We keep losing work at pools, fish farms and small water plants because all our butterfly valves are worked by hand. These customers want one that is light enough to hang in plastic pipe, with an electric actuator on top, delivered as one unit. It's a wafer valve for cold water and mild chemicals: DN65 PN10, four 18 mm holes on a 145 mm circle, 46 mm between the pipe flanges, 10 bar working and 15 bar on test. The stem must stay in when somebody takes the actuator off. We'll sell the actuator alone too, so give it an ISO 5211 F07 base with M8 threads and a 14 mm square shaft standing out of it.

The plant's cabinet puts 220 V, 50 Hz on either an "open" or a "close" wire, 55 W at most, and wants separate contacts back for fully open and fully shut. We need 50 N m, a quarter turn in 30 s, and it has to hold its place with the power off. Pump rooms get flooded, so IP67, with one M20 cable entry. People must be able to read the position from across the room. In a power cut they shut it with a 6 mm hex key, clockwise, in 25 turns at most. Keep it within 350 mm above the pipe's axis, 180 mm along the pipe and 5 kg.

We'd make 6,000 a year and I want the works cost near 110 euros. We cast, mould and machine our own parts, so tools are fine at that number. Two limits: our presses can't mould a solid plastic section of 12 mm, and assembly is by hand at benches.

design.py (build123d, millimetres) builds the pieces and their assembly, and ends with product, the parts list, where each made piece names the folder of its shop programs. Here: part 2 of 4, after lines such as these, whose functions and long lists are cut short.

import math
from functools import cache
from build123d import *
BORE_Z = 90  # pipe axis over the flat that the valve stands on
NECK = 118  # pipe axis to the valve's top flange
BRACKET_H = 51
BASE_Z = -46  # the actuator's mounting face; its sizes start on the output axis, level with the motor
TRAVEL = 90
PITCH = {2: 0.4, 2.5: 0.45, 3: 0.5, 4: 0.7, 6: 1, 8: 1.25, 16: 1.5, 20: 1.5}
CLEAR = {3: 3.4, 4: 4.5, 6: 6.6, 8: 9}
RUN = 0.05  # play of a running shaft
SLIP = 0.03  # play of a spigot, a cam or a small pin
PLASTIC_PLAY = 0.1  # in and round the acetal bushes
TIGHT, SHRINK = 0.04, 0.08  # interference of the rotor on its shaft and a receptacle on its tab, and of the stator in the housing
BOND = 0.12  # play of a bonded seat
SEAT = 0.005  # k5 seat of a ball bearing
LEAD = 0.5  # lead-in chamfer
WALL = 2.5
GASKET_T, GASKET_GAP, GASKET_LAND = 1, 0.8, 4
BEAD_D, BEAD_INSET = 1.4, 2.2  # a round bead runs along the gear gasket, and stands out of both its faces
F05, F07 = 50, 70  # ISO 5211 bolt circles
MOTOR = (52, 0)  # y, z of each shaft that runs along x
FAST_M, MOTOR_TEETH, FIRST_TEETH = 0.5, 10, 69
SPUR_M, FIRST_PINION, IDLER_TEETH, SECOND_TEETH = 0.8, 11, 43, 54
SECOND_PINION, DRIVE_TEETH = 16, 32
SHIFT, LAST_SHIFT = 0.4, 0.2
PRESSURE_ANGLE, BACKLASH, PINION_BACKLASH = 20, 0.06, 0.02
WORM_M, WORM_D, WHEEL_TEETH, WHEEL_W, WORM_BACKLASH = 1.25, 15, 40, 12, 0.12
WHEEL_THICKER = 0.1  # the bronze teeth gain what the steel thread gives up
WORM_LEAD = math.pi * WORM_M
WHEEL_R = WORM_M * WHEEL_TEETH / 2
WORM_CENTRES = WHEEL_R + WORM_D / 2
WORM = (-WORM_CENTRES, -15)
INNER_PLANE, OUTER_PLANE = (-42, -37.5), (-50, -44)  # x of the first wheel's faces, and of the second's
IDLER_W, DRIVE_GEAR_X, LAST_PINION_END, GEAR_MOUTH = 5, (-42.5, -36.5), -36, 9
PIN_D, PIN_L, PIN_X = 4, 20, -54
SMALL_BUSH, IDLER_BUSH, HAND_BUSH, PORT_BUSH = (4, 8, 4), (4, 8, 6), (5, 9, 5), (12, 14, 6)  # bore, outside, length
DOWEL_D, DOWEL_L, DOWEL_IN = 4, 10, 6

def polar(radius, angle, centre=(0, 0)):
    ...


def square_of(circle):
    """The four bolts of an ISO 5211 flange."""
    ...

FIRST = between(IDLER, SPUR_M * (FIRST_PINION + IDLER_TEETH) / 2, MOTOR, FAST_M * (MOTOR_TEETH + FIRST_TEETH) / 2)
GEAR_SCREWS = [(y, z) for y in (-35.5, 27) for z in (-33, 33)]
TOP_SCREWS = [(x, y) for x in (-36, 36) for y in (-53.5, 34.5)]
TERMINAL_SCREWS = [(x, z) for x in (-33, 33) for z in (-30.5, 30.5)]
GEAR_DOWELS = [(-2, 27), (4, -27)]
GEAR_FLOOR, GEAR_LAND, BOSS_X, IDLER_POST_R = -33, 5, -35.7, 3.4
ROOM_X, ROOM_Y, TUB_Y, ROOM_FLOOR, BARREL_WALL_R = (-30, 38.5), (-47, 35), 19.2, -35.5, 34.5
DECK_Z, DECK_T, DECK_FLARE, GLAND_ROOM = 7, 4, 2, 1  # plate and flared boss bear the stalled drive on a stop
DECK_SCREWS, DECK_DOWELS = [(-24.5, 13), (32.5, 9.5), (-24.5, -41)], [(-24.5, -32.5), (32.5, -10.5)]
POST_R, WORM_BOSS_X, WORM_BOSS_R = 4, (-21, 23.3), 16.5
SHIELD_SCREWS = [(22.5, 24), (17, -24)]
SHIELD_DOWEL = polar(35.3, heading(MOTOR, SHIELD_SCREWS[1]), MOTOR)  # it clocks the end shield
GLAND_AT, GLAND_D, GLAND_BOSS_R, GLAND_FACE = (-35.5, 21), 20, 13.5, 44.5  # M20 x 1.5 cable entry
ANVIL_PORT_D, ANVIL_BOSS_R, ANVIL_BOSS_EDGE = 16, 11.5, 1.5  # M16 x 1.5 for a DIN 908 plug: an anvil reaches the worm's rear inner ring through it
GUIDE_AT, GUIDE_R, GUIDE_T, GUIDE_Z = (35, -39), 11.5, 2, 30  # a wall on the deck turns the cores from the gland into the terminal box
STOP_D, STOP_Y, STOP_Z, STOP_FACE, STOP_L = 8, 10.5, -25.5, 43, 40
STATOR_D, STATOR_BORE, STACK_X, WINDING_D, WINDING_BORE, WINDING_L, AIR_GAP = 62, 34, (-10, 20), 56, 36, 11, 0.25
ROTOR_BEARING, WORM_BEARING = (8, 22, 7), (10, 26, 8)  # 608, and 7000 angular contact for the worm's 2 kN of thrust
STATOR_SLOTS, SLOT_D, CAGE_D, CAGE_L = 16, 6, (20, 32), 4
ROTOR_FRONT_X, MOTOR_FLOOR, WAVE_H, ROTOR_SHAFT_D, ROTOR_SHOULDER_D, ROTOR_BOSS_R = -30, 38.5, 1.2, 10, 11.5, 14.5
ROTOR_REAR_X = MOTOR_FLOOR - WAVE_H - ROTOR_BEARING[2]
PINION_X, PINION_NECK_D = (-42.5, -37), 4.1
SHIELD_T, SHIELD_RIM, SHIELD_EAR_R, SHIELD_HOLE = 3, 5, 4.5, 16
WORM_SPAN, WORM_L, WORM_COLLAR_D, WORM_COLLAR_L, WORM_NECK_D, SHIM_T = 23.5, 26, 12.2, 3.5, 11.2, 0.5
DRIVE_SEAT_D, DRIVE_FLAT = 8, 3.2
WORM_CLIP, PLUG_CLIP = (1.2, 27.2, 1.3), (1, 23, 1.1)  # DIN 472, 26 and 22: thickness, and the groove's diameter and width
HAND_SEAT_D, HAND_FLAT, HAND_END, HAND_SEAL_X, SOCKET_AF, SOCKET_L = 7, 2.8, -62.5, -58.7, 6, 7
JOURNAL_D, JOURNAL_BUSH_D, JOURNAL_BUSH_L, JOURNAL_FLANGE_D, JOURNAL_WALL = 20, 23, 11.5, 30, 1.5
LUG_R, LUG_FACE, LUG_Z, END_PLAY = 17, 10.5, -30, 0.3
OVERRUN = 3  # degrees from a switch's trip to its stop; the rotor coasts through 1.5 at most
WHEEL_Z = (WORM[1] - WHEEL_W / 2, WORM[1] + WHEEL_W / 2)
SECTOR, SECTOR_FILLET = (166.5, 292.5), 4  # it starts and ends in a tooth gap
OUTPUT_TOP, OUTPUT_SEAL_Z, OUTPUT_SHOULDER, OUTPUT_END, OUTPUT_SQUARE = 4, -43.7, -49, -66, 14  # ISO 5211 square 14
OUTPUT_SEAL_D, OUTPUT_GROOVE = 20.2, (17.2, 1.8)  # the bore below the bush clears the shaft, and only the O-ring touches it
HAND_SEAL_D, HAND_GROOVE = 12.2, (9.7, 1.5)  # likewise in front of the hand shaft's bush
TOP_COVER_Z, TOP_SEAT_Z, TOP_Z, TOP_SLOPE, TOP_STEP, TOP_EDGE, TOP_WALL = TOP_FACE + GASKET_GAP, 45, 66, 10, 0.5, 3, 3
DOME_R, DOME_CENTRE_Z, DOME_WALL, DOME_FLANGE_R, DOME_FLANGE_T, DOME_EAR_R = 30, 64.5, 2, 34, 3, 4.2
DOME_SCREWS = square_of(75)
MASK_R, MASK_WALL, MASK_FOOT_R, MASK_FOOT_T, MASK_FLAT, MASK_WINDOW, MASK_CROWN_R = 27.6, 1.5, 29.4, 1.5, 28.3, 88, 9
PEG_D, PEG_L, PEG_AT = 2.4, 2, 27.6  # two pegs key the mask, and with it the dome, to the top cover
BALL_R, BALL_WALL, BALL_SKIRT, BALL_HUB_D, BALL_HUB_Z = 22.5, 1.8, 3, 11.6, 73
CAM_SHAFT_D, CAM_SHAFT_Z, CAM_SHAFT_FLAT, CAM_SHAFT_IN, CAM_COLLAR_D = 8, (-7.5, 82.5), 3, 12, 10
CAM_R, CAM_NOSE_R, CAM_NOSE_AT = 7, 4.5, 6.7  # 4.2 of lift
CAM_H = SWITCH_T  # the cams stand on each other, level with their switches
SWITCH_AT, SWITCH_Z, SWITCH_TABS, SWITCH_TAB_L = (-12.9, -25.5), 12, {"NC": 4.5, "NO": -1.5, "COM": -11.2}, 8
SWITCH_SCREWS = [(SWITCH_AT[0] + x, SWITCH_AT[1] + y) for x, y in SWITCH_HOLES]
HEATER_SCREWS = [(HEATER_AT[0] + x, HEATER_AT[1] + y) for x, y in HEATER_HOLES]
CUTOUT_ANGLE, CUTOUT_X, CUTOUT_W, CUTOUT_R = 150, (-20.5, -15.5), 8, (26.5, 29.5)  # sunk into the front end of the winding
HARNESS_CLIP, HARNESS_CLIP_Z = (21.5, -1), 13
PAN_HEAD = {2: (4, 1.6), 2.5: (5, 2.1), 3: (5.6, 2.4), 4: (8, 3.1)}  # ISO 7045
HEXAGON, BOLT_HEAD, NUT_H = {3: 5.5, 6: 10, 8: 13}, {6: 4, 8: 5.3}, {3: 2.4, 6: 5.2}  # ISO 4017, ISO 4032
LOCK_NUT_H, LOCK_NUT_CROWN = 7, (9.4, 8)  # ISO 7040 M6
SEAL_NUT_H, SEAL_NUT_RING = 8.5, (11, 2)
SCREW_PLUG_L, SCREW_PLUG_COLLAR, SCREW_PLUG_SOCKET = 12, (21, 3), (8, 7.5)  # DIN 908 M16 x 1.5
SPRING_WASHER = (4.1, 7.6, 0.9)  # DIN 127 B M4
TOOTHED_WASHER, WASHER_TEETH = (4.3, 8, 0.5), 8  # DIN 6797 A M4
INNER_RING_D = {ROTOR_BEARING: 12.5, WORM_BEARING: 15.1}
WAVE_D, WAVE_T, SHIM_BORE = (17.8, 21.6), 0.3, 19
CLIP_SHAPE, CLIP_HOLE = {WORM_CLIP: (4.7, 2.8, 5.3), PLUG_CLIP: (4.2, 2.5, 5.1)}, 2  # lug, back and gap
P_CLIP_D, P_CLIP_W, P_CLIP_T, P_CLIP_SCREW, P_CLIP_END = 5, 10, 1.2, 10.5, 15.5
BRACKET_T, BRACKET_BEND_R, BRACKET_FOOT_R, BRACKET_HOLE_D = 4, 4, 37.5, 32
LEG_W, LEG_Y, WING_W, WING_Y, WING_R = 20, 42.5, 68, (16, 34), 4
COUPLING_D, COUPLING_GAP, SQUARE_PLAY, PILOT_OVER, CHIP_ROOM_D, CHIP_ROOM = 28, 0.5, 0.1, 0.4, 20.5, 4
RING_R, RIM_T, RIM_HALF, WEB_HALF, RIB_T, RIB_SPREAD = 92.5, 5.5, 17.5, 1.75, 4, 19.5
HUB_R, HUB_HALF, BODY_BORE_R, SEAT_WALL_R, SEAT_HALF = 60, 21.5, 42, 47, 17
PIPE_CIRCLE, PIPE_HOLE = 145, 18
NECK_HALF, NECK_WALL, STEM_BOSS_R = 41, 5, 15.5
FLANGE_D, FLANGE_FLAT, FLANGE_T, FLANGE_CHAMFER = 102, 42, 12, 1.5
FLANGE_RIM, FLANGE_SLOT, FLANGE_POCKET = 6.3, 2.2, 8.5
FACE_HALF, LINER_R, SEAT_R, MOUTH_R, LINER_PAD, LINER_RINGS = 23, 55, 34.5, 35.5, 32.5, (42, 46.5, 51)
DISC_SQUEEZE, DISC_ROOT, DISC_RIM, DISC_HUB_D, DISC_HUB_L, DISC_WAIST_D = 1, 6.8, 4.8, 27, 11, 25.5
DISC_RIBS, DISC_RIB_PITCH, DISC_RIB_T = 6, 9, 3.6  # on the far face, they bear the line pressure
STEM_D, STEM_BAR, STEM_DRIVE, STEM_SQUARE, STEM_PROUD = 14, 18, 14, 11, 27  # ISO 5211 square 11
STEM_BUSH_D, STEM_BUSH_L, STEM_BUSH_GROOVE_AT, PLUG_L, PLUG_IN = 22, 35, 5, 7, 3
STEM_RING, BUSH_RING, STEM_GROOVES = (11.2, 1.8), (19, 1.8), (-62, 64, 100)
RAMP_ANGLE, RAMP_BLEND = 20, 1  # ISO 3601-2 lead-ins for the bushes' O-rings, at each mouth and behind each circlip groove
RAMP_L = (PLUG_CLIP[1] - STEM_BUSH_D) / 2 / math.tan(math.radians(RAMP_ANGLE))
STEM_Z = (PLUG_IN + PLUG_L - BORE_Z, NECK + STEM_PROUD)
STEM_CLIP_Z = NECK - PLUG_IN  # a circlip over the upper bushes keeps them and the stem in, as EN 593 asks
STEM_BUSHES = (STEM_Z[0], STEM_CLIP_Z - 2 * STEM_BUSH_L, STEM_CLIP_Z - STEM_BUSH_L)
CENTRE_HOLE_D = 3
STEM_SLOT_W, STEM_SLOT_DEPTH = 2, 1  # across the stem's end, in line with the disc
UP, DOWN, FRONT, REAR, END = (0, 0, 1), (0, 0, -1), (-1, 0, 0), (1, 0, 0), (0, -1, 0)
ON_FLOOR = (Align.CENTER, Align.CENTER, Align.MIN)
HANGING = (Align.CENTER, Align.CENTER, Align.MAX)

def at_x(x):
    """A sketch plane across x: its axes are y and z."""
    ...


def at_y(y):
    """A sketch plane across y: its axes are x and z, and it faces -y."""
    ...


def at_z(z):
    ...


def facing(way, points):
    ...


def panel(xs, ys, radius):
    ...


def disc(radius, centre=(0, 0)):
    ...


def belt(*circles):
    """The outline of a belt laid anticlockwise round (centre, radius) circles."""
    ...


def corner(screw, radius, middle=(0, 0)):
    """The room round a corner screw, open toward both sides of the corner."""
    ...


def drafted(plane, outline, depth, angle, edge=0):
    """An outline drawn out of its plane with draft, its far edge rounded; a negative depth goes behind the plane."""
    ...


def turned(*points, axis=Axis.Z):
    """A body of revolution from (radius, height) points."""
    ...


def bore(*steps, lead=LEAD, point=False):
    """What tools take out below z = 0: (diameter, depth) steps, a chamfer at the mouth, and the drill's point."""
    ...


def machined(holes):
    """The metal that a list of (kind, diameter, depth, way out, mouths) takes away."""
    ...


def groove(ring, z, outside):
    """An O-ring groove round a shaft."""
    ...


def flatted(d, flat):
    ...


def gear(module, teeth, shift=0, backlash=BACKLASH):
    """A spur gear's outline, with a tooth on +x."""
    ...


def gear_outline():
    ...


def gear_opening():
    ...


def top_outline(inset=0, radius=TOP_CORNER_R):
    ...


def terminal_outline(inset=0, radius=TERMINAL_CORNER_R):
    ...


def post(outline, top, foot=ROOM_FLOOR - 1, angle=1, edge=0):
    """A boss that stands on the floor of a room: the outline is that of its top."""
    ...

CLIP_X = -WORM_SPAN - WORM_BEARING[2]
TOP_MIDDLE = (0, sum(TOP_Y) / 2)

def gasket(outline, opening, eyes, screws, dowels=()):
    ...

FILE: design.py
def make_gear_gasket():
    """Its bead needs little force, and so seals round the motor too, where the cover overhangs its screws."""
    eyes = [belt(((y, z), 5.5), ((y, z + math.copysign(7, z)), 5.5)) for y, z in GEAR_SCREWS + GEAR_DOWELS]
    with BuildSketch(at_z(GASKET_T / 2)) as middle:
        add(gear_outline())
        offset(amount=-BEAD_INSET)
    path = middle.sketch.wire()
    with BuildPart() as seal:
        add(gasket(gear_outline(), [gear_opening(), disc(STATOR_D / 2 + LEAD, MOTOR)], eyes, GEAR_SCREWS, GEAR_DOWELS))
        with BuildSketch(Plane(path @ 0, x_dir=UP, z_dir=path % 0)):
            Circle(BEAD_D / 2)
        sweep(path=path)
    return seal.part


def make_top_gasket():
    return gasket(top_outline(), top_outline(GASKET_LAND), [corner(screw, 5.5, TOP_MIDDLE) for screw in TOP_SCREWS], TOP_SCREWS)


def make_terminal_gasket():
    return gasket(terminal_outline(), terminal_outline(GASKET_LAND), [corner(screw, 5.5) for screw in TERMINAL_SCREWS], TERMINAL_SCREWS)


# ================================================================ dome, mask and indicator
def crown(radius):
    """The part of a ball that stands above the top cover."""
    rise = TOP_Z - DOME_CENTRE_Z
    foot = math.sqrt(radius**2 - rise**2)
    with BuildPart() as ball:
        with BuildSketch(Plane.XZ):
            with BuildLine():
                RadiusArc((foot, TOP_Z), (0, DOME_CENTRE_Z + radius), -radius)
                Polyline((0, DOME_CENTRE_Z + radius), (0, TOP_Z), (foot, TOP_Z))
            make_face()
        revolve(axis=Axis.Z)
    return ball.part


def mask_foot(grow):
    """A ring with two flats, which clock the mask in the dome."""
    with BuildPart() as foot:
        with BuildSketch(at_z(TOP_Z)):
            Circle(MASK_FOOT_R + grow)
            Rectangle(3 * MASK_FOOT_R, 2 * (MASK_FLAT + grow), mode=Mode.INTERSECT)
        extrude(amount=MASK_FOOT_T)
    return foot.part


def dome_skin():
    with BuildSketch() as flange:
        Circle(DOME_FLANGE_R)
        with Locations(*DOME_SCREWS):
            Circle(DOME_EAR_R)
        fillet([v for v in flange.vertices() if abs(math.hypot(v.X, v.Y) - DOME_FLANGE_R) < 1e-4 and abs(v.Y) > 1], 4)
    with BuildPart() as skin:
        add(drafted(at_z(TOP_Z), flange.sketch, DOME_FLANGE_T, 2, 0.6))
        add(crown(DOME_R))
    return skin.part


def dome_room():
    with BuildPart() as room:
        add(crown(DOME_R - DOME_WALL))
        add(mask_foot(0.15))
        for screw in DOME_SCREWS:
            add(drafted(at_z(TOP_Z), disc(CLEAR[3] / 2 + 0.05, screw), DOME_FLANGE_T, 1))
    return room.part


def make_dome():
    with BuildPart() as dome:
        add(dome_skin())
        add(dome_room(), mode=Mode.SUBTRACT)
    return dome.part


def mask_skin():
    with BuildPart() as skin:
        add(crown(MASK_R))
        add(mask_foot(0))
        with BuildSketch() as window:
            Polygon((0, 0), polar(2 * MASK_R, -MASK_WINDOW / 2), polar(2 * MASK_R, MASK_WINDOW / 2), align=None)
            Circle(MASK_CROWN_R, mode=Mode.SUBTRACT)
            fillet(window.vertices(), 2)
        with PolarLocations(0, 2):
            add(drafted(at_z(TOP_Z + MASK_R), window.sketch, MASK_FOOT_T + 1 - MASK_R, 1.5), mode=Mode.SUBTRACT)
    return skin.part


def mask_room():
    return crown(MASK_R - MASK_WALL)


def mask_pegs():
    return [drafted(at_z(TOP_Z), disc(PEG_D / 2, (side * PEG_AT, 0)), -PEG_L, 3, 0.4) for side in (-1, 1)]


def make_mask():
    with BuildPart() as mask:
        add(mask_skin())
        add(mask_room(), mode=Mode.SUBTRACT)
        add(mask_pegs())
    return mask.part


BALL_SEAT_Z = CAM_SHAFT_Z[1] + BALL_WALL


def skirted(radius):
    """Half a ball with a short skirt below its equator."""
    with BuildPart() as ball:
        with BuildSketch(Plane.XZ):
            with BuildLine():
                RadiusArc((radius, TOP_Z), (0, TOP_Z + radius), -radius)
                Polyline((0, TOP_Z + radius), (0, TOP_Z - BALL_SKIRT), (radius + 0.1, TOP_Z - BALL_SKIRT), (radius, TOP_Z))
            make_face()
        revolve(axis=Axis.Z)
    return ball.part


def indicator_skin():
    with BuildPart() as skin:
        add(skirted(BALL_R))
        add(drafted(at_z(TOP_Z + BALL_R + 1), disc(3.6), BALL_SEAT_Z - TOP_Z - BALL_R - 1, 2), mode=Mode.SUBTRACT)
    return skin.part


def indicator_room():
    with BuildPart() as room:
        add(skirted(BALL_R - BALL_WALL))
        add(drafted(at_z(TOP_Z + BALL_R), disc(BALL_HUB_D / 2 + 0.2), BALL_HUB_Z - TOP_Z - BALL_R, 1), mode=Mode.SUBTRACT)
        add(drafted(at_z(BALL_HUB_Z), flatted(CAM_SHAFT_D + 0.25, CAM_SHAFT_FLAT + 0.14), CAM_SHAFT_Z[1] - BALL_HUB_Z, 0.6))
        add(drafted(at_z(CAM_SHAFT_Z[1]), disc(CLEAR[3] / 2), BALL_WALL, 1))
    return room.part


def make_indicator():
    """Its red quarters stand behind the mask's windows when the valve is shut."""
    # The two quarters between them are painted yellow for open, and drawn red
    with BuildPart() as ball:
        add(indicator_skin())
        add(indicator_room(), mode=Mode.SUBTRACT)
    return ball.part


# ================================================================ deck and end shield
DECK_BOSS_Z = WHEEL_Z[1] + END_PLAY + JOURNAL_WALL
CLIP_SCREW = (HARNESS_CLIP[0] + P_CLIP_SCREW, HARNESS_CLIP[1])


def deck_outline():
    return panel((ROOM_X[0] + 1.1, ROOM_X[1] - 1.1), (ROOM_Y[0] + 1.1, TUB_Y - 1.7), POST_R)


def guide_outline():
    """A quarter circle round the gland's mouth that runs on straight to the partition."""
    (x, y), middle = GUIDE_AT, GUIDE_R + GUIDE_T / 2
    with BuildLine() as line:
        CenterArc(GUIDE_AT, middle, 90, 90)
        Line((x - middle, y), (x - middle, ROOM_Y[0] + 2.7))
    with BuildSketch() as outline:
        SlotArc(line.wire(), GUIDE_T)
    return outline.sketch


def deck_upper():
    top = DECK_Z + DECK_T
    with BuildPart() as plate:
        add(drafted(at_z(DECK_Z), deck_outline(), DECK_T, 2))
        add(drafted(at_z(top), belt(*[(screw, 1.5) for screw in SWITCH_SCREWS]), SWITCH_Z - top, 2))
        for screw in SWITCH_SCREWS:
            add(drafted(at_z(top), disc(3.7, screw), SWITCH_Z - top, 2))
        add(drafted(at_z(top), disc(4.5, CLIP_SCREW), HARNESS_CLIP_Z - top, 2))
        add(post(guide_outline(), GUIDE_Z, top))
        notch = panel((GUIDE_AT[0], GLAND_FACE), (GLAND_AT[0] - GLAND_D / 4, GLAND_AT[0] + GLAND_D / 4), 1)  # it clears the end of the gland's thread
        add(drafted(at_z(top), notch, -GLAND_ROOM, 3), mode=Mode.SUBTRACT)
        for screw in DECK_SCREWS:
            add(drafted(at_z(top), disc(CLEAR[4] / 2 + 0.1, screw), -DECK_T, 2), mode=Mode.SUBTRACT)
        add(drafted(at_z(top), disc(JOURNAL_BUSH_D / 2 - 0.6), -DECK_T, 2), mode=Mode.SUBTRACT)
    return plate.part


def deck_lower():
    outer, inner = JOURNAL_FLANGE_D / 2, JOURNAL_BUSH_D / 2
    return turned((inner - 0.7, DECK_Z), (outer + DECK_FLARE, DECK_Z), (outer + 0.3, DECK_Z - 2 * DECK_FLARE), (outer, DECK_BOSS_Z), (inner - 0.3, DECK_BOSS_Z))


DECK_HOLES = [
    ("bore", JOURNAL_BUSH_D, DECK_Z + DECK_T - DECK_BOSS_Z + 1, DOWN, [(0, 0, DECK_BOSS_Z)]),
    ("ream", DOWEL_D, DECK_T + 1, DOWN, [(x, y, DECK_Z) for x, y in DECK_DOWELS]),
    ("tap", 3, SWITCH_Z - DECK_Z + 1.1, UP, [(x, y, SWITCH_Z) for x, y in SWITCH_SCREWS]),
    ("tap", 4, HARNESS_CLIP_Z - DECK_Z + 1.5, UP, [(*CLIP_SCREW, HARNESS_CLIP_Z)]),
    ("tap", 2, DECK_T + 1.2, UP, [(x, y, DECK_Z + DECK_T) for x, y in HEATER_SCREWS]),
]


def make_deck():
    """It closes the worm chamber, holds the output's upper bush, carries the switches, and walls them off from the fitter's cores."""
    with BuildPart() as deck:
        add(deck_upper())
        add(deck_lower())
        add(machined(DECK_HOLES), mode=Mode.SUBTRACT)
    return deck.part


SHIELD_BUSH_X = INNER_PLANE[1] + 0.3
SPIGOT_D = STATOR_D - SHRINK - SLIP
SHIELD_BOSS_X = ROTOR_FRONT_X + ROTOR_BEARING[2]


def shield_front():
    with BuildSketch() as outline:
        add(disc(STATOR_D / 2 - 0.4, MOTOR))
        for screw in SHIELD_SCREWS:
            add(belt((MOTOR, SHIELD_EAR_R + 1), (screw, SHIELD_EAR_R)))
        add([disc(CLEAR[4] / 2, screw) for screw in SHIELD_SCREWS], mode=Mode.SUBTRACT)
        add(disc(SHIELD_HOLE / 2 - 2, MOTOR), mode=Mode.SUBTRACT)
    with BuildPart() as plate:
        with BuildSketch(at_x(GEAR_FLOOR)):
            add(outline.sketch)
        extrude(amount=-SHIELD_T)
        add(drafted(at_x(GEAR_FLOOR - SHIELD_T), disc(SMALL_BUSH[1] / 2 + WALL, FIRST), SHIELD_BUSH_X - GEAR_FLOOR + SHIELD_T, 5))
        add(drafted(at_x(SHIELD_BUSH_X), disc(SMALL_BUSH[1] / 2 - 0.6, FIRST), GEAR_FLOOR - SHIELD_BUSH_X, 2), mode=Mode.SUBTRACT)
    return plate.part


def shield_rear(stock=0):
    """The spigot that centres it in the housing's bore, and the bearing's boss."""
    rim, seat, end = SPIGOT_D / 2 + stock, ROTOR_BEARING[1] / 2 - 0.3, GEAR_FLOOR + SHIELD_RIM
    inner, edge = STATOR_D / 2 - WALL - 0.5, [(rim - 0.15, end)] if stock else [(rim, end - LEAD), (rim - LEAD, end)]
    spigot = turned((inner - 0.3, GEAR_FLOOR), (rim, GEAR_FLOOR), *edge, (inner, end))
    boss = turned((SHIELD_HOLE / 2, GEAR_FLOOR), (ROTOR_BOSS_R + 0.4, GEAR_FLOOR), (ROTOR_BOSS_R, SHIELD_BOSS_X), (seat, SHIELD_BOSS_X), (seat - 0.15, ROTOR_FRONT_X), (SHIELD_HOLE / 2 + 0.2, ROTOR_FRONT_X))
    with BuildPart() as rear:
        add([Pos(0, *MOTOR) * Plane.YZ.location * ring for ring in (spigot, boss)])
    return rear.part


SHIELD_HOLES = [
    ("bore", ROTOR_BEARING[1], ROTOR_BEARING[2], REAR, [(SHIELD_BOSS_X, *MOTOR)]),
    ("ream", SMALL_BUSH[1], GEAR_FLOOR - SHIELD_BUSH_X + 1, REAR, [(GEAR_FLOOR, *FIRST)]),
    ("ream", DOWEL_D, SHIELD_T + 1, REAR, [(GEAR_FLOOR, *SHIELD_DOWEL)]),
]


def make_end_shield():
    with BuildPart() as shield:
        add(shield_front())
        add(shield_rear())
        add(machined(SHIELD_HOLES), mode=Mode.SUBTRACT)
    return shield.part


# ================================================================ gear train; each shaft is built along z, which lies along x in the actuator
def stepped(*steps, lead=LEAD):
    """The profile of a shaft from (diameter, from, to) steps, with a chamfer at each end; a small step is a cone that leads onto the seat."""
    sizes = [0, *(d for d, *_ in steps), 0]
    points = [point for (d, start, end), before, after in zip(steps, sizes, sizes[2:]) for point in ((d / 2, start + (0 < before - d < 0.8)), (d / 2, end - (0 < after - d < 0.8)))]
    (r0, z0), (r1, z1) = points[0], points[-1]
    return [(r0 - lead, z0), (r0, z0 + lead), *points[1:-1], (r1, z1 - lead), (r1 - lead, z1)]


def shaft(profile):
    return turned((0, profile[0][1]), *profile, (0, profile[-1][1]))


def beyond_flat(flat, zs, radius):
    """What is milled away for a flat."""
    with BuildPart() as waste:
        with Locations((flat, 0, zs[0])):
            Box(radius, 2 * radius, zs[1] - zs[0], align=(Align.MIN, Align.CENTER, Align.MIN))
    return waste.part


def toothed(module, teeth, shift, zs, backlash=BACKLASH):
    with BuildPart() as wheel:
        with BuildSketch(at_z(zs[0])):
            add(gear(module, teeth, shift, backlash))
        extrude(amount=zs[1] - zs[0])
    return wheel.part


def rod(outline, zs):
    with BuildPart() as bar:
        with BuildSketch(at_z(zs[0])):
            add(outline)
        extrude(amount=zs[1] - zs[0])
    return bar.part


ROTOR_STEPS = [
    (FAST_M * (MOTOR_TEETH + 2 + 2 * SHIFT), *PINION_X),
    (PINION_NECK_D, PINION_X[1], ROTOR_FRONT_X),  # the hob runs out here
    (ROTOR_BEARING[0] + SEAT, ROTOR_FRONT_X, SHIELD_BOSS_X),
    (ROTOR_SHOULDER_D, SHIELD_BOSS_X, STACK_X[0]),
    (ROTOR_SHAFT_D + TIGHT, *STACK_X),
    (ROTOR_SHAFT_D - 0.2, STACK_X[1], ROTOR_REAR_X),
    (ROTOR_BEARING[0] + SEAT, ROTOR_REAR_X, ROTOR_REAR_X + ROTOR_BEARING[2]),
]


def make_rotor_shaft():
    with BuildPart() as part:
        add(shaft(stepped(*ROTOR_STEPS, lead=0.3)))
        add(rod(disc(ROTOR_SHAFT_D), PINION_X), mode=Mode.SUBTRACT)
        add(toothed(FAST_M, MOTOR_TEETH, SHIFT, PINION_X, PINION_BACKLASH))
    return part.part


FIRST_LEVELS = [(SPUR_M, FIRST_PINION, SHIFT, (OUTER_PLANE[0], INNER_PLANE[0])), (FAST_M, FIRST_TEETH, -SHIFT, INNER_PLANE)]
IDLER_X = (sum(OUTER_PLANE) - IDLER_W - 0.4) / 2
IDLER_LEVELS = [(SPUR_M, IDLER_TEETH, -SHIFT, (IDLER_X, IDLER_X + IDLER_W))]
SECOND_LEVELS = [(SPUR_M, SECOND_TEETH, SHIFT, OUTER_PLANE), (SPUR_M, SECOND_PINION, LAST_SHIFT, (OUTER_PLANE[1], LAST_PINION_END))]
DRIVE_LEVELS = [(SPUR_M, DRIVE_TEETH, -LAST_SHIFT, DRIVE_GEAR_X)]


def bored_gear(levels, hole, mouth=0):
    """Mouth is the diameter of a chamfer on the rear face."""
    front, rear = levels[0][3][0], levels[-1][3][1]
    with BuildPart() as part:
        add([toothed(*level) for level in levels])
        add(rod(hole, (front, rear)), mode=Mode.SUBTRACT)
        if mouth:
            add(turned((0, rear), (mouth / 2, rear), (0, rear - mouth / 2)), mode=Mode.SUBTRACT)
    return part.part


PIN_STEPS = [(PIN_D - SLIP, 0, PIN_L)]


def make_gear_pin():
    """One turns with the first cluster in two bushes; the idler runs on the other."""
    return shaft(stepped(*PIN_STEPS, lead=0.3))


def make_first_cluster():
    return bored_gear(FIRST_LEVELS, disc(PIN_D / 2))


def make_idler():
    return bored_gear(IDLER_LEVELS, disc(IDLER_BUSH[1] / 2), GEAR_MOUTH)


def make_second_cluster():
    return bored_gear(SECOND_LEVELS, flatted(HAND_SEAT_D + BOND, HAND_FLAT + BOND / 2))


def make_drive_gear():
    return bored_gear(DRIVE_LEVELS, flatted(DRIVE_SEAT_D + BOND, DRIVE_FLAT + BOND / 2), GEAR_MOUTH)


HAND_STEPS = [(PORT_BUSH[0] - RUN, HAND_END, OUTER_PLANE[0]), (HAND_SEAT_D, OUTER_PLANE[0], LAST_PINION_END - 0.2), (HAND_BUSH[0] - RUN, LAST_PINION_END - 0.2, BOSS_X + HAND_BUSH[2] - 0.5)]
SOCKET_PILOT = (SOCKET_AF + 0.2, SOCKET_L + 1.5)


def make_hand_shaft():
    """It carries the second cluster; a 6 mm key in its head works the valve by hand, 20 turns a stroke, and shuts it clockwise.

    2 N m on the key gives the rated torque."""
    with BuildPart() as part:
        add(shaft(stepped(*HAND_STEPS)))
        add(groove(HAND_GROOVE, HAND_SEAL_X, PORT_BUSH[0]), mode=Mode.SUBTRACT)
        add(beyond_flat(HAND_FLAT, HAND_STEPS[1][1:], HAND_SEAT_D), mode=Mode.SUBTRACT)
        with Locations(*facing(DOWN, [(0, 0, HAND_END)])):
            add(bore(SOCKET_PILOT, lead=0, point=True), mode=Mode.SUBTRACT)
        with BuildSketch(at_z(HAND_END)):
            RegularPolygon((SOCKET_AF + SQUARE_PLAY) / 2, 6, major_radius=False)
        extrude(amount=SOCKET_L, mode=Mode.SUBTRACT)
    return part.part


WORM_TIP_D, WORM_ROOT_D, WORM_NECK_END = WORM_D + 2 * WORM_M, WORM_D - 2.5 * WORM_M, WORM_SPAN - WORM_COLLAR_L
WORM_STEPS = [
    (DRIVE_SEAT_D, *DRIVE_GEAR_X),
    (WORM_BEARING[0] - 0.2, DRIVE_GEAR_X[1], CLIP_X),
    (WORM_BEARING[0] + SEAT, CLIP_X, -WORM_SPAN),
    (WORM_COLLAR_D, -WORM_SPAN, -WORM_NECK_END),
    (WORM_NECK_D, -WORM_NECK_END, -WORM_L / 2),
    (WORM_TIP_D, -WORM_L / 2, WORM_L / 2),
    (WORM_NECK_D, WORM_L / 2, WORM_NECK_END),
    (WORM_COLLAR_D, WORM_NECK_END, WORM_SPAN),
    (WORM_BEARING[0] + SEAT, WORM_SPAN, -CLIP_X),
]


def worm_gap(d):
    """The width of the worm's groove at a diameter."""
    return WORM_LEAD / 2 + WORM_BACKLASH + WHEEL_THICKER + (d - WORM_D) * math.tan(math.radians(PRESSURE_ANGLE))


def make_worm():
    """One start, module 1.25; left hand, so that the key shuts clockwise. Its collars pass through the wheel's throat."""
    over = WORM_TIP_D + 0.4
    with BuildPart() as turn:
        with BuildSketch(Plane.XZ):
            Polygon(*[(d / 2, side * worm_gap(d) / 2) for d, side in ((WORM_ROOT_D, -1), (over, -1), (over, 1), (WORM_ROOT_D, 1))], align=None)
        with BuildLine():
            Helix(WORM_LEAD, WORM_LEAD, WORM_D / 2, lefthand=True)
        sweep(is_frenet=True)
    with BuildPart() as part:
        add(shaft(stepped(*WORM_STEPS)))
        turns = math.ceil(WORM_L / 2 / WORM_LEAD)
        for k in range(-turns, turns):
            add(Pos(0, 0, k * WORM_LEAD) * turn.part & rod(disc(over), (-WORM_L / 2 - 1, WORM_L / 2 + 1)), mode=Mode.SUBTRACT)
        add(beyond_flat(DRIVE_FLAT, DRIVE_GEAR_X, DRIVE_SEAT_D), mode=Mode.SUBTRACT)
    return part.part


# ================================================================ output shaft, cam shaft and cams
WHEEL_RIM_R, WHEEL_PITCH = WHEEL_R + 1.5 * WORM_M, 360 / WHEEL_TEETH
THROAT_R, HOB_R = WORM_D / 2 - WORM_M, WORM_D / 2 + 1.2 * WORM_M  # both about the worm's axis
WHEEL_GAPS = [SECTOR[0] + k * WHEEL_PITCH for k in range(round((SECTOR[1] - SECTOR[0]) / WHEEL_PITCH) + 1)]


def sector_outline(tip, hub=LUG_R):
    """The hub and the sector that grows out of it."""
    with BuildSketch() as outline:
        with BuildLine():
            CenterArc((0, 0), tip, SECTOR[0], SECTOR[1] - SECTOR[0])
            Polyline(polar(tip, SECTOR[1]), (0, 0), polar(tip, SECTOR[0]))
        make_face()
        Circle(hub)
        fillet([v for v in outline.vertices() if any(math.dist((v.X, v.Y), polar(hub, end)) < 0.01 for end in SECTOR)], SECTOR_FILLET)
    return outline.sketch


def gap_root(z):
    """The radius of a tooth gap's floor, z above the worm's axis."""
    return WORM_CENTRES - math.sqrt(HOB_R**2 - z**2)


def gap_flank(radius, z, side):
    """A point on one flank of the gap that lies on +x: as far as a hob of the worm's shape reaches while it rolls with the wheel."""
    span, reach = math.acos(min(gap_root(z) / radius, 1)), []
    for k in range(-100, 101):
        turn = span * k / 100
        along, inward = radius * math.sin(turn), WORM_CENTRES - radius * math.cos(turn)
        half = (WORM_LEAD - worm_gap(2 * math.hypot(inward, z)) + WORM_BACKLASH) / 2
        middle = -WORM_LEAD * math.atan2(z, inward) / math.tau
        reach.append(side * turn + (half + side * (middle - along)) / WHEEL_R)
    return polar(radius, side * math.degrees(max(reach)))


def tooth_gap():
    """It curves round the worm, so that the flanks touch along lines right across the wheel."""
    with BuildPart() as gap:
        for k in range(-3, 4):
            z = k * (WHEEL_W + 0.4) / 6
            flanks = [[gap_flank(gap_root(z) + rise * WORM_M, z, side) for rise in (0, 0.15, 0.5, 1, 1.5, 2, 2.6)] for side in (-1, 1)]
            with BuildSketch(at_z(WORM[1] + z)):
                with BuildLine():
                    for points in flanks:
                        Spline(*points)
                    for end in (0, -1):
                        Line(flanks[0][end], flanks[1][end])
                make_face()
        loft()
    return gap.part


def lug_outline():
    """Its two faces meet the stop screws squarely, one at each end of the overrun; between them the hub is cut back."""
    swing = math.degrees(math.acos(LUG_FACE / LUG_R))
    shut, opened = OVERRUN, 360 - TRAVEL - OVERRUN
    with BuildSketch() as outline:
        with BuildLine():
            Line(polar(LUG_FACE, shut), polar(LUG_R, shut + swing))
            CenterArc((0, 0), LUG_R, shut + swing, opened - shut - 2 * swing)
            Line(polar(LUG_R, opened - swing), polar(LUG_FACE, opened))
            CenterArc((0, 0), LUG_FACE, opened, TRAVEL + 2 * OVERRUN)
        make_face()
    return outline.sketch


def flats(across, zs, radius):
    """What is milled away round a square."""
    with BuildPart() as waste:
        with BuildSketch(at_z(zs[0])):
            Circle(radius + 1)
            Rectangle(across, across, mode=Mode.SUBTRACT)
        extrude(amount=zs[1] - zs[0])
    return waste.part

def make_output_shaft():
    """Throated worm wheel, stop lug and shaft are one bronze forging; 50 N m presses the flanks with 600 MPa."""
    with BuildPart() as wheel:
        add(rod(sector_outline(WHEEL_RIM_R), WHEEL_Z))
        with Locations((0, 0, WORM[1])):
            Torus(WORM_CENTRES, THROAT_R, mode=Mode.SUBTRACT)
        gap = tooth_gap()
        for angle in WHEEL_GAPS:
            add(gap.rotate(Axis.Z, angle), mode=Mode.SUBTRACT)
    with BuildPart() as part:
        add(shaft(stepped((JOURNAL_D - RUN, OUTPUT_END, OUTPUT_TOP), lead=1)))
        add([wheel.part, rod(lug_outline(), (LUG_Z, WHEEL_Z[0]))])
        add(groove(OUTPUT_GROOVE, OUTPUT_SEAL_Z, JOURNAL_D), mode=Mode.SUBTRACT)
        add(flats(OUTPUT_SQUARE, (OUTPUT_END, OUTPUT_SHOULDER), JOURNAL_D), mode=Mode.SUBTRACT)
        add(machined([("ream", CAM_SHAFT_D, CAM_SHAFT_IN, UP, [(0, 0, OUTPUT_TOP)])]), mode=Mode.SUBTRACT)
    return part.part


CAM_SHAFT_STEPS = [(CAM_SHAFT_D + TIGHT, CAM_SHAFT_Z[0], OUTPUT_TOP), (CAM_COLLAR_D, OUTPUT_TOP, SWITCH_Z), (CAM_SHAFT_D - SLIP, SWITCH_Z, CAM_SHAFT_Z[1])]
CAM_SHAFT_TAP = 7.5


def make_cam_shaft():
    """Its foot is knurled, and pressed into the output shaft up to the collar on which the cams stand."""
    with BuildPart() as part:
        add(shaft(stepped(*CAM_SHAFT_STEPS)))
        add(beyond_flat(CAM_SHAFT_FLAT, (BALL_HUB_Z - 0.5, CAM_SHAFT_Z[1]), CAM_SHAFT_D), mode=Mode.SUBTRACT)
        add(machined([("tap", 3, CAM_SHAFT_TAP, UP, [(0, 0, CAM_SHAFT_Z[1])])]), mode=Mode.SUBTRACT)
    return part.part


def cam_outline():
    return belt(((0, 0), CAM_R), ((CAM_NOSE_AT, 0), CAM_NOSE_R))


def make_cam():
    """Its nose points along +x and its set screw along +y, which faces the free side of the chamber when the cam trips."""
    with BuildPart() as part:
        extrude(cam_outline(), amount=CAM_H, dir=UP)
        with Locations(*facing(DOWN, [(0, 0, 0)])):
            add(bore((CAM_SHAFT_D, CAM_H)), mode=Mode.SUBTRACT)
        with Locations(*facing(END, [(0, CAM_R, CAM_H / 2)])):
            Cylinder(3 / 2, CAM_R, align=ON_FLOOR, mode=Mode.SUBTRACT)
    return part.part


# ================================================================ bracket and coupling
BEND_Y = LEG_Y - BRACKET_T - BRACKET_BEND_R


def bracket_foot():
    with BuildSketch() as foot:
        Circle(BRACKET_FOOT_R)
        Rectangle(3 * BRACKET_FOOT_R, 2 * BEND_Y, mode=Mode.INTERSECT)
    return foot.sketch


def make_bracket():
    """One strip: a round foot on the valve's F05 holes, two legs, and two wings under the actuator's F07 holes."""
    with BuildPart() as bracket:
        with BuildSketch(Plane.YZ):
            add(panel((-LEG_Y, LEG_Y), (0, BRACKET_H), BRACKET_BEND_R + BRACKET_T))
            add(panel((BRACKET_T - LEG_Y, LEG_Y - BRACKET_T), (BRACKET_T, BRACKET_H - BRACKET_T), BRACKET_BEND_R), mode=Mode.SUBTRACT)
            with Locations((0, BRACKET_H)):
                Rectangle(2 * WING_Y[0], BRACKET_H, mode=Mode.SUBTRACT)
        extrude(amount=LEG_W / 2, both=True)
        extrude(bracket_foot(), amount=BRACKET_T)
        with BuildSketch(at_z(BRACKET_H)):
            add([panel((-WING_W / 2, WING_W / 2), (side * WING_Y[0], side * WING_Y[1]), WING_R) for side in (-1, 1)])
        extrude(amount=-BRACKET_T)
        with Locations(at_z(BRACKET_T)):
            Hole(BRACKET_HOLE_D / 2, BRACKET_T)
            with Locations(*square_of(F05)):
                Hole(CLEAR[6] / 2, BRACKET_T)
        with Locations(at_z(BRACKET_H)), Locations(*square_of(F07)):
            Hole(CLEAR[8] / 2, BRACKET_T)
    return bracket.part


COUPLING_L = BRACKET_H + OUTPUT_SHOULDER - BASE_Z - 2 * COUPLING_GAP
COUPLING_STEP = STEM_PROUD - COUPLING_GAP - 2


def make_coupling():
    with BuildPart() as coupling:
        Cylinder(COUPLING_D / 2, COUPLING_L, align=ON_FLOOR)
        chamfer(coupling.edges().filter_by(GeomType.CIRCLE), 1)
        with Locations((0, 0, COUPLING_STEP)):  # room for the broaches' chips
            Cylinder(CHIP_ROOM_D / 2, CHIP_ROOM, align=ON_FLOOR, mode=Mode.SUBTRACT)
        for square, mouth, way, depth in (STEM_SQUARE, 0, DOWN, COUPLING_STEP), (OUTPUT_SQUARE, COUPLING_L, UP, COUPLING_L - COUPLING_STEP):
            with Locations(*facing(way, [(0, 0, mouth)])):
                add(bore((square + PILOT_OVER, depth), lead=1), mode=Mode.SUBTRACT)
                Box(square + SQUARE_PLAY, square + SQUARE_PLAY, depth, align=HANGING, mode=Mode.SUBTRACT)
    return coupling.part


# ================================================================ valve; its pieces stand round the middle of the bore
@cache
def valve_skin():
    under = NECK - FLANGE_T
    with BuildSketch() as outline:
        Circle(RING_R)
        Rectangle(2 * NECK_HALF, under + FLANGE_T / 2, align=(Align.CENTER, Align.MIN))
        fillet([v for v in outline.vertices() if 0 < v.Y < under], 5)
    with BuildPart() as half:
        add(drafted(Plane.XZ, outline.sketch, RIM_HALF, 1, 1.2))
        add(turned((0, -1), (RING_R - RIM_T, -1), (RING_R - RIM_T, -RIM_HALF), (HUB_R, 0.5 - HUB_HALF), (HUB_R - 0.5, -HUB_HALF), (0, -HUB_HALF), axis=Axis.Y))
    with BuildPart() as flange:
        with Locations((0, 0, under)):
            Cylinder(FLANGE_D / 2, FLANGE_T, align=ON_FLOOR)
        chamfer(flange.edges().sort_by(Axis.Z)[-1], FLANGE_CHAMFER)
        with BuildSketch(Plane.YZ):  # two flats; the underside has draft
            rise = under + FLANGE_FLAT * math.tan(math.radians(0.6))
            Polygon((0, under), (FLANGE_FLAT, rise), (FLANGE_FLAT, NECK), (-FLANGE_FLAT, NECK), (-FLANGE_FLAT, rise), align=None)
        extrude(amount=FLANGE_D, both=True, mode=Mode.INTERSECT)
    with BuildPart() as skin:
        add([half.part, half.part.mirror(Plane.XZ), flange.part])
        split(bisect_by=at_z(-BORE_Z))
    return skin.part


@cache
def valve_pockets():
    """What the mould takes out of the side toward -y: eight pockets between ribs, the liner's seat and half of each bolt hole."""
    ribs = [45 + 90 * k + side * RIB_SPREAD for k in range(4) for side in (-1, 1)]
    inner, under = RING_R - RIM_T, NECK - FLANGE_T
    with BuildSketch() as fields:
        Circle(inner)
        Rectangle(2 * (NECK_HALF - NECK_WALL), under + 0.2, align=(Align.CENTER, Align.MIN))
        Circle(HUB_R, mode=Mode.SUBTRACT)
        for angle in ribs:
            with Locations(Rot(0, 0, angle)):
                Rectangle(RING_R, RIB_T, align=(Align.MIN, Align.CENTER), mode=Mode.SUBTRACT)
        with Locations((0, 1.5 - BORE_Z + RIM_T / 2)):
            Rectangle(RING_R, RIM_T, align=(Align.CENTER, Align.MAX), mode=Mode.SUBTRACT)
        fillet(fields.vertices(), 1.2)
    with BuildPart() as pockets:
        for field in fields.faces():
            add(drafted(at_y(-HUB_HALF), field, WEB_HALF - HUB_HALF, 0.7))
        add(turned((SEAT_WALL_R, -SEAT_HALF), (LINER_R, -SEAT_HALF), (LINER_R - 0.25, -WEB_HALF), (SEAT_WALL_R + 0.25, -WEB_HALF), axis=Axis.Y))
        Cylinder(STEM_BOSS_R, 2 * NECK, mode=Mode.SUBTRACT)
        add(turned((0, 0), (BODY_BORE_R, 0), (BODY_BORE_R + 0.2, -SEAT_HALF), (LINER_R, -SEAT_HALF), (LINER_R + 0.1, -HUB_HALF), (0, -HUB_HALF), axis=Axis.Y))
        for hole in square_of(PIPE_CIRCLE):
            add(drafted(at_y(-WEB_HALF), disc(PIPE_HOLE / 2 + 0.05, hole), -WEB_HALF, 1))
    return pockets.part


def stem_core(mouth, way):
    """The pin that moulds a stem bore, small enough to be bored out."""
    start, length = STEM_BUSH_D / 2 - 0.25, abs(mouth) - BODY_BORE_R + 3
    return facing(way, [(0, 0, mouth)])[0] * turned((0, 0), (start, 0), (start - length * math.tan(math.radians(0.55)), -length), (0, -length))


def flange_outline(inset):
    with BuildSketch() as outline:
        Circle(FLANGE_D / 2 - inset)
        Rectangle(FLANGE_D, 2 * (FLANGE_FLAT - inset), mode=Mode.INTERSECT)
    return outline.sketch


def flange_cores():
    """ISO 5211 F05 and F07 holes, and the pockets that core out the flange under the bracket."""
    with BuildSketch() as crescents:
        add(flange_outline(FLANGE_RIM + FLANGE_SLOT))  # a slot inside the rim keeps the wall mouldable
        Circle(BRACKET_FOOT_R - 1, mode=Mode.SUBTRACT)
        Rectangle(BRACKET_FOOT_R, FLANGE_D, mode=Mode.SUBTRACT)
    with BuildSketch() as pads:
        Circle(STEM_BOSS_R - 0.5)
        with PolarLocations((F05 + F07) / 4, 4, start_angle=45):  # a pad round each pair of holes, and a rib to the stem's boss
            RectangleRounded(21.5, 14.5, 6)
        for angle in (45, 135):
            Rectangle(F05, RIB_T, rotation=angle)
    with BuildPart() as cores:
        add(drafted(at_z(NECK), flange_outline(FLANGE_RIM), -FLANGE_POCKET, 1))
        for island in *crescents.faces(), pads.face():
            add(drafted(at_z(NECK - FLANGE_POCKET), island, FLANGE_POCKET, 1), mode=Mode.SUBTRACT)
        add([drafted(at_z(NECK), disc(CLEAR[bolt] / 2 + 0.12, hole), -FLANGE_T, 0.6) for bolt, circle in ((6, F05), (8, F07)) for hole in square_of(circle)])
    return cores.solids()


VALVE_HOLES = [("bore", STEM_BUSH_D, NECK - STEM_BUSHES[1], UP, [(0, 0, NECK)]), ("bore", STEM_BUSH_D, STEM_BUSH_L + PLUG_L + PLUG_IN, DOWN, [(0, 0, -BORE_Z)])]
RAMPS = [(UP, (0, 0, NECK)), (UP, (0, 0, STEM_CLIP_Z)), (DOWN, (0, 0, -BORE_Z)), (DOWN, (0, 0, PLUG_IN - BORE_Z))]  # way out, and where each lead-in starts


def ramp():
    """What a lead-in takes out below z = 0: a cone from the circlip groove's diameter, rounded into the bore."""
    mouth, seat = PLUG_CLIP[1] / 2, STEM_BUSH_D / 2
    with BuildPart() as cone:
        with BuildSketch(Plane.XZ) as section:
            Polygon((0, 0), (mouth, 0), (seat, -RAMP_L), (seat, -RAMP_L - RAMP_BLEND), (0, -RAMP_L - RAMP_BLEND), align=None)
            fillet(section.vertices().group_by(Axis.Y)[1], RAMP_BLEND)
        revolve(axis=Axis.Z)
    return cone.part


def make_valve_body():
    with BuildPart() as body:
        add(valve_skin())
        for room in valve_pockets(), valve_pockets().mirror(Plane.XZ), [stem_core(NECK, UP), stem_core(-BORE_Z, DOWN)], flange_cores():
            add(room, mode=Mode.SUBTRACT)
        add(machined(VALVE_HOLES), mode=Mode.SUBTRACT)
        for z in (PLUG_IN - PLUG_CLIP[2] - BORE_Z, STEM_CLIP_Z):
            add(rod(disc(PLUG_CLIP[1] / 2), (z, z + PLUG_CLIP[2])), mode=Mode.SUBTRACT)
        with Locations(*[place for way, start in RAMPS for place in facing(way, [start])]):
            add(ramp(), mode=Mode.SUBTRACT)
    return body.part


def liner_skin():
    side = [(BODY_BORE_R, 0), (BODY_BORE_R + 0.2, SEAT_HALF), (LINER_R, SEAT_HALF), (LINER_R, FACE_HALF - 1), (LINER_R - 1, FACE_HALF)]
    for r in reversed(LINER_RINGS):  # the beads between these grooves seal on the pipe flange
        side += [(r + 0.9, FACE_HALF), (r + 0.4, FACE_HALF - 0.9), (r - 0.4, FACE_HALF - 0.9), (r - 0.9, FACE_HALF)]
    return turned(*side, (0, FACE_HALF), (0, -FACE_HALF), *[(r, -y) for r, y in reversed(side[1:])], axis=Axis.Y)


def liner_waterway():
    side = [(SEAT_R, 5), (MOUTH_R, 10), (MOUTH_R, FACE_HALF - 1.5), (MOUTH_R + 1.5, FACE_HALF), (0, FACE_HALF)]
    with BuildPart() as way:
        add(turned(*side, *[(r, -y) for r, y in reversed(side)], axis=Axis.Y))
        with BuildSketch(Plane.YZ):  # the flat pads on which the disc's hubs seal
            flat, ramp, top = DISC_HUB_D / 2 + 1, FACE_HALF - 2, MOUTH_R + 0.5
            Polygon((-flat, LINER_PAD), (flat, LINER_PAD), (ramp, top), (-ramp, top), align=None)
            mirror(about=Plane.XZ)
        extrude(amount=SEAT_R, both=True, mode=Mode.SUBTRACT)
    return way.part


LINER_HOLE_D = STEM_D - 0.6


def make_liner():
    with BuildPart() as liner:
        add(liner_skin())
        add(liner_waterway(), mode=Mode.SUBTRACT)
        Cylinder(LINER_HOLE_D / 2, 2 * LINER_R, mode=Mode.SUBTRACT)
    return liner.part


DISC_R, DISC_END = SEAT_R + DISC_SQUEEZE, LINER_PAD + DISC_SQUEEZE


def disc_ribs():
    waist = DISC_WAIST_D / 2
    with BuildPart() as ribs:
        for k in range(DISC_RIBS):
            z = (k - (DISC_RIBS - 1) / 2) * DISC_RIB_PITCH
            add(drafted(at_y(0), panel((-DISC_R, DISC_R), (z - DISC_RIB_T / 2, z + DISC_RIB_T / 2), 0.5), -waist, 1))
        add(turned((0, 0), (DISC_R - 2, 0), (DISC_R - 2, DISC_RIM / 2 - 0.2), (waist, waist - 0.5), (0, waist - 0.5), axis=Axis.Y), mode=Mode.INTERSECT)
    return ribs.part


def disc_skin():
    hub, waist, neck = DISC_HUB_D / 2, DISC_WAIST_D / 2, DISC_END - DISC_HUB_L
    side = [(waist, neck - 5), (hub, neck), (hub, DISC_END), (0, DISC_END)]
    with BuildPart() as skin:
        add(turned((0, -DISC_ROOT / 2), (waist, -DISC_ROOT / 2), (DISC_R, -DISC_RIM / 2), (DISC_R, DISC_RIM / 2), (waist, DISC_ROOT / 2), (0, DISC_ROOT / 2), axis=Axis.Y))
        add(turned(*side, *[(r, -z) for r, z in reversed(side)]))
        add(disc_ribs())
        Sphere(DISC_R, mode=Mode.INTERSECT)
        Box(3 * DISC_R, 3 * DISC_R, 2 * DISC_END, mode=Mode.INTERSECT)
    return skin.part


def drive_square(play):
    """The stem's square, whose corners are what is left of the bar."""
    with BuildSketch() as outline:
        Rectangle(STEM_DRIVE + play, STEM_DRIVE + play)
        Circle((STEM_BAR + play) / 2, mode=Mode.INTERSECT)
    return outline.sketch


def make_disc():
    """Its square hole is broached parallel, so that the stem bears along the whole hub."""
    with BuildPart() as plate:
        add(disc_skin())
        add(rod(drive_square(SQUARE_PLAY), (-DISC_END, DISC_END)), mode=Mode.SUBTRACT)
    return plate.part


STEM_DRIVE_END = LINER_PAD - 0.5


def stem_profile():
    r, bar, end = (STEM_D - PLASTIC_PLAY) / 2, STEM_BAR / 2, STEM_DRIVE_END
    return [(r - 1, STEM_Z[0]), (r, STEM_Z[0] + 1), (r, -end), (bar, bar - r - end), (bar, end - bar + r), (r, end), (r, STEM_Z[1] - 1), (r - 1, STEM_Z[1])]


def centre_hole():
    return turned((0, 0), (CENTRE_HOLE_D / 2, 0), (0, -CENTRE_HOLE_D / 2 / math.tan(math.radians(30))))


def make_stem():
    """Cut from bar that is sold quenched and tempered to 800 MPa."""
    with BuildPart() as stem:
        add(turned((0, STEM_Z[0]), *stem_profile(), (0, STEM_Z[1])))
        add([groove(STEM_RING, z, STEM_D) for z in STEM_GROOVES], mode=Mode.SUBTRACT)
        add(flats(STEM_DRIVE, (-STEM_DRIVE_END, STEM_DRIVE_END), STEM_BAR), mode=Mode.SUBTRACT)
        add(flats(STEM_SQUARE, (NECK + COUPLING_GAP, STEM_Z[1]), STEM_BAR), mode=Mode.SUBTRACT)
        with Locations((0, 0, STEM_Z[1])):
            add(centre_hole(), mode=Mode.SUBTRACT)
            Box(STEM_BAR, STEM_SLOT_W, STEM_SLOT_DEPTH, align=HANGING, mode=Mode.SUBTRACT)
    return stem.part


def make_stem_bush():
    """It slides in on its O-rings; the plug keeps the lower one in, and a circlip the upper two, and with them the stem's thick middle."""
    with BuildPart() as bush:
        Cylinder((STEM_BUSH_D - PLASTIC_PLAY) / 2, STEM_BUSH_L, align=ON_FLOOR)
        Cylinder(STEM_D / 2, STEM_BUSH_L, align=ON_FLOOR, mode=Mode.SUBTRACT)
        chamfer(bush.edges().filter_by(GeomType.CIRCLE), LEAD)
        add([groove(BUSH_RING, z, STEM_BUSH_D) for z in (STEM_BUSH_GROOVE_AT, STEM_BUSH_L - STEM_BUSH_GROOVE_AT)], mode=Mode.SUBTRACT)
    return bush.part


def make_plug():
    with BuildPart() as plug:
        Cylinder((STEM_BUSH_D - PLASTIC_PLAY) / 2, PLUG_L, align=ON_FLOOR)
        chamfer(plug.edges().filter_by(GeomType.CIRCLE), LEAD)
        add(groove(BUSH_RING, PLUG_L / 2, STEM_BUSH_D), mode=Mode.SUBTRACT)
    return plug.part


# ================================================================ bought parts
def ring(bore_d, outside_d, length, lead=0):
    with BuildPart() as part:
        Cylinder(outside_d / 2, length, align=ON_FLOOR)
        Cylinder(bore_d / 2, length, align=ON_FLOOR, mode=Mode.SUBTRACT)
        if lead:
            chamfer(part.edges().filter_by(GeomType.CIRCLE), lead)
    return part.part


def hexagon(across, zs):
    edge = 0.078 * across
    with BuildPart() as part:
        add(turned((0, zs[0]), (across / 2, zs[0]), (across / 2 + 1.2 * edge, zs[0] + edge), (across / 2 + 1.2 * edge, zs[1] - edge), (across / 2, zs[1]), (0, zs[1])))
        with BuildSketch(at_z(zs[0])):
            RegularPolygon(across / 2 + 0.01, 6, major_radius=False)
        extrude(amount=zs[1] - zs[0], mode=Mode.INTERSECT)
    return part.part


def shank(d, length):
    tip = 0.1 * d
    return turned((0, 0), (d / 2, 0), (d / 2, tip - length), (d / 2 - tip, -length), (0, -length))


def make_pan_screw(d, length):
    across, high = PAN_HEAD[d]
    with BuildPart() as screw:
        Cylinder(across / 2, high, align=ON_FLOOR)
        fillet(screw.edges().sort_by(Axis.Z)[-1], 0.55 * high)
        add(shank(d, length))
        with Locations((0, 0, high)), PolarLocations(0, 2, angular_range=180):
            Box(d, d / 5, 0.55 * high, align=HANGING, mode=Mode.SUBTRACT)
    return screw.part


def make_bolt(d, length):
    with BuildPart() as bolt:
        add([hexagon(HEXAGON[d], (0, BOLT_HEAD[d])), shank(d, length)])
    return bolt.part


def make_set_screw(d, length):
    with BuildPart() as screw:
        add(shank(d, length))
        with BuildSketch():
            RegularPolygon(d / 4, 6, major_radius=False)
        extrude(amount=-d / 2, mode=Mode.SUBTRACT)
    return screw.part


def make_nut(d):
    with BuildPart() as nut:
        add(hexagon(HEXAGON[d], (0, NUT_H[d])))
        Cylinder(d / 2, NUT_H[d], align=ON_FLOOR, mode=Mode.SUBTRACT)
    return nut.part


def make_lock_nut():
    with BuildPart() as nut:
        add([hexagon(HEXAGON[6], (0, NUT_H[6])), turned((0, NUT_H[6]), (LOCK_NUT_CROWN[0] / 2, NUT_H[6]), (LOCK_NUT_CROWN[1] / 2, LOCK_NUT_H), (0, LOCK_NUT_H))])
        Cylinder(6 / 2, LOCK_NUT_H, align=ON_FLOOR, mode=Mode.SUBTRACT)
    return nut.part


def make_seal_nut():
    """A polyamide ring in its face seals both the thread and the seat, and locks it."""
    with BuildPart() as nut:
        add(hexagon(HEXAGON[STOP_D], (0, SEAL_NUT_H)))
        Cylinder(STOP_D / 2, SEAL_NUT_H, align=ON_FLOOR, mode=Mode.SUBTRACT)
        Cylinder(SEAL_NUT_RING[0] / 2, SEAL_NUT_RING[1], align=ON_FLOOR, mode=Mode.SUBTRACT)
    return nut.part


def make_screw_plug():
    """The collar's underside lies on z = 0; the thread runs out in an undercut below it."""
    r, pitch, (collar, high), (key, deep) = ANVIL_PORT_D / 2, PITCH[ANVIL_PORT_D], SCREW_PLUG_COLLAR, SCREW_PLUG_SOCKET
    with BuildPart() as plug:
        Cylinder(collar / 2, high, align=ON_FLOOR)
        chamfer(plug.edges().sort_by(Axis.Z)[-1], LEAD)
        add(shank(ANVIL_PORT_D, SCREW_PLUG_L))
        add(turned((r - 0.8 * pitch, 0), (r, 0), (r, -1.5 * pitch), (r - 0.8 * pitch, -1.5 * pitch)), mode=Mode.SUBTRACT)
        with BuildSketch(at_z(high)):
            RegularPolygon(key / 2, 6, major_radius=False)
        extrude(amount=-deep, mode=Mode.SUBTRACT)
    return plug.part


def make_spring_washer():
    """Drawn pressed flat."""
    with BuildPart() as washer:
        add(ring(*SPRING_WASHER))
        Box(SPRING_WASHER[1], 0.4, SPRING_WASHER[2], align=(Align.MIN, Align.CENTER, Align.MIN), mode=Mode.SUBTRACT)
    return washer.part


def make_toothed_washer():
    """Drawn pressed flat."""
    with BuildPart() as washer:
        add(ring(*TOOTHED_WASHER))
        with PolarLocations(TOOTHED_WASHER[1] / 2, WASHER_TEETH):
            Box(1.8, 1.2, TOOTHED_WASHER[2], align=ON_FLOOR, mode=Mode.SUBTRACT)
    return washer.part


def make_o_ring(bore_d, cord):
    with BuildPart() as part:
        Torus((bore_d + cord) / 2, cord / 2)
    return part.part


def ball_track(bearing, play):
    """The row of balls, drawn as a ring that runs in the inner race."""
    with BuildPart() as track:
        with Locations((0, 0, bearing[2] / 2)):
            Torus(INNER_RING_D[bearing] / 2 + 1.2, 2 + play)
    return track.part


def make_inner_ring(bearing):
    with BuildPart() as race:
        add(ring(bearing[0], INNER_RING_D[bearing], bearing[2]))
        add(ball_track(bearing, 0.04), mode=Mode.SUBTRACT)
    return race.part


def make_outer_ring(bearing):
    with BuildPart() as race:
        add([ring(INNER_RING_D[bearing] + 0.6, *bearing[1:], lead=0.3), ball_track(bearing, 0)])
    return race.part


def make_dowel():
    return turned((0, 0), (DOWEL_D / 2 - 0.17, 0), (DOWEL_D / 2, 0.63), (DOWEL_D / 2, DOWEL_L - 0.3), (DOWEL_D / 2 - 0.3, DOWEL_L), (0, DOWEL_L))


def make_journal_bush():
    """The flange's underside seats on z = 0."""
    inner, outer, end = JOURNAL_D / 2, JOURNAL_BUSH_D / 2, JOURNAL_WALL - JOURNAL_BUSH_L
    return turned((inner, end), (outer - 0.2, end), (outer, end + 0.6), (outer, 0), (JOURNAL_FLANGE_D / 2, 0), (JOURNAL_FLANGE_D / 2, JOURNAL_WALL), (inner + 0.8, JOURNAL_WALL), (inner, JOURNAL_WALL - 0.8))


def make_wave_washer():
    """Drawn at its working height; it is 2 mm high when free."""
    wave = (WAVE_H - WAVE_T) / 2
    rims = [Edge.make_spline([(*polar(d / 2, a), wave + wave * math.cos(math.radians(3 * a))) for a in range(0, 360, 10)], periodic=True) for d in WAVE_D]
    with BuildPart() as washer:
        extrude(Face.make_surface_from_curves(*rims), amount=WAVE_T, dir=UP)
    return washer.part


def make_circlip(size):
    (thickness, groove_d, _), (lug, back, gap) = size, CLIP_SHAPE[size]
    outer = groove_d / 2
    with BuildPart() as clip:
        with BuildSketch():
            Circle(outer)
            with Locations((0, -0.2 * back)):
                Circle(outer - 0.8 * back, mode=Mode.SUBTRACT)
            eyes = [polar(outer - lug / 2 - 0.1, 270 + side * 25) for side in (-1, 1)]
            add([disc(lug / 2, eye) for eye in eyes])
            add([disc(CLIP_HOLE / 2, eye) for eye in eyes], mode=Mode.SUBTRACT)
            Rectangle(gap, 2 * outer, align=(Align.CENTER, Align.MAX), mode=Mode.SUBTRACT)
        extrude(amount=thickness)
    return clip.part


def stator_slots():
    with BuildPart() as bars:
        with BuildSketch(at_z(STACK_X[0])), PolarLocations((WINDING_D + WINDING_BORE) / 4, STATOR_SLOTS):
            Circle(SLOT_D / 2)
        extrude(amount=STACK_X[1] - STACK_X[0])
    return bars.part


def make_stator():
    with BuildPart() as stack:
        with Locations((0, 0, STACK_X[0])):
            add(ring(STATOR_BORE, STATOR_D, STACK_X[1] - STACK_X[0], LEAD))
        add(stator_slots(), mode=Mode.SUBTRACT)
    return stack.part


def make_cutout():
    with BuildPart() as can:
        with Locations(Rot(0, 0, CUTOUT_ANGLE)), Locations((CUTOUT_R[0], 0, CUTOUT_X[0])):
            Box(CUTOUT_R[1] - CUTOUT_R[0], CUTOUT_W, CUTOUT_X[1] - CUTOUT_X[0], align=(Align.MIN, Align.CENTER, Align.MIN))
    return can.part


def make_winding():
    with BuildPart() as winding:
        with Locations((0, 0, STACK_X[0] - WINDING_L), (0, 0, STACK_X[1])):
            add(ring(WINDING_BORE, WINDING_D, WINDING_L))
        fillet([winding.edges().filter_by(GeomType.CIRCLE).group_by(Axis.Z)[end].sort_by(SortBy.RADIUS)[0] for end in (0, -1)], 4)
        add(stator_slots())
        add(make_cutout(), mode=Mode.SUBTRACT)
    return winding.part
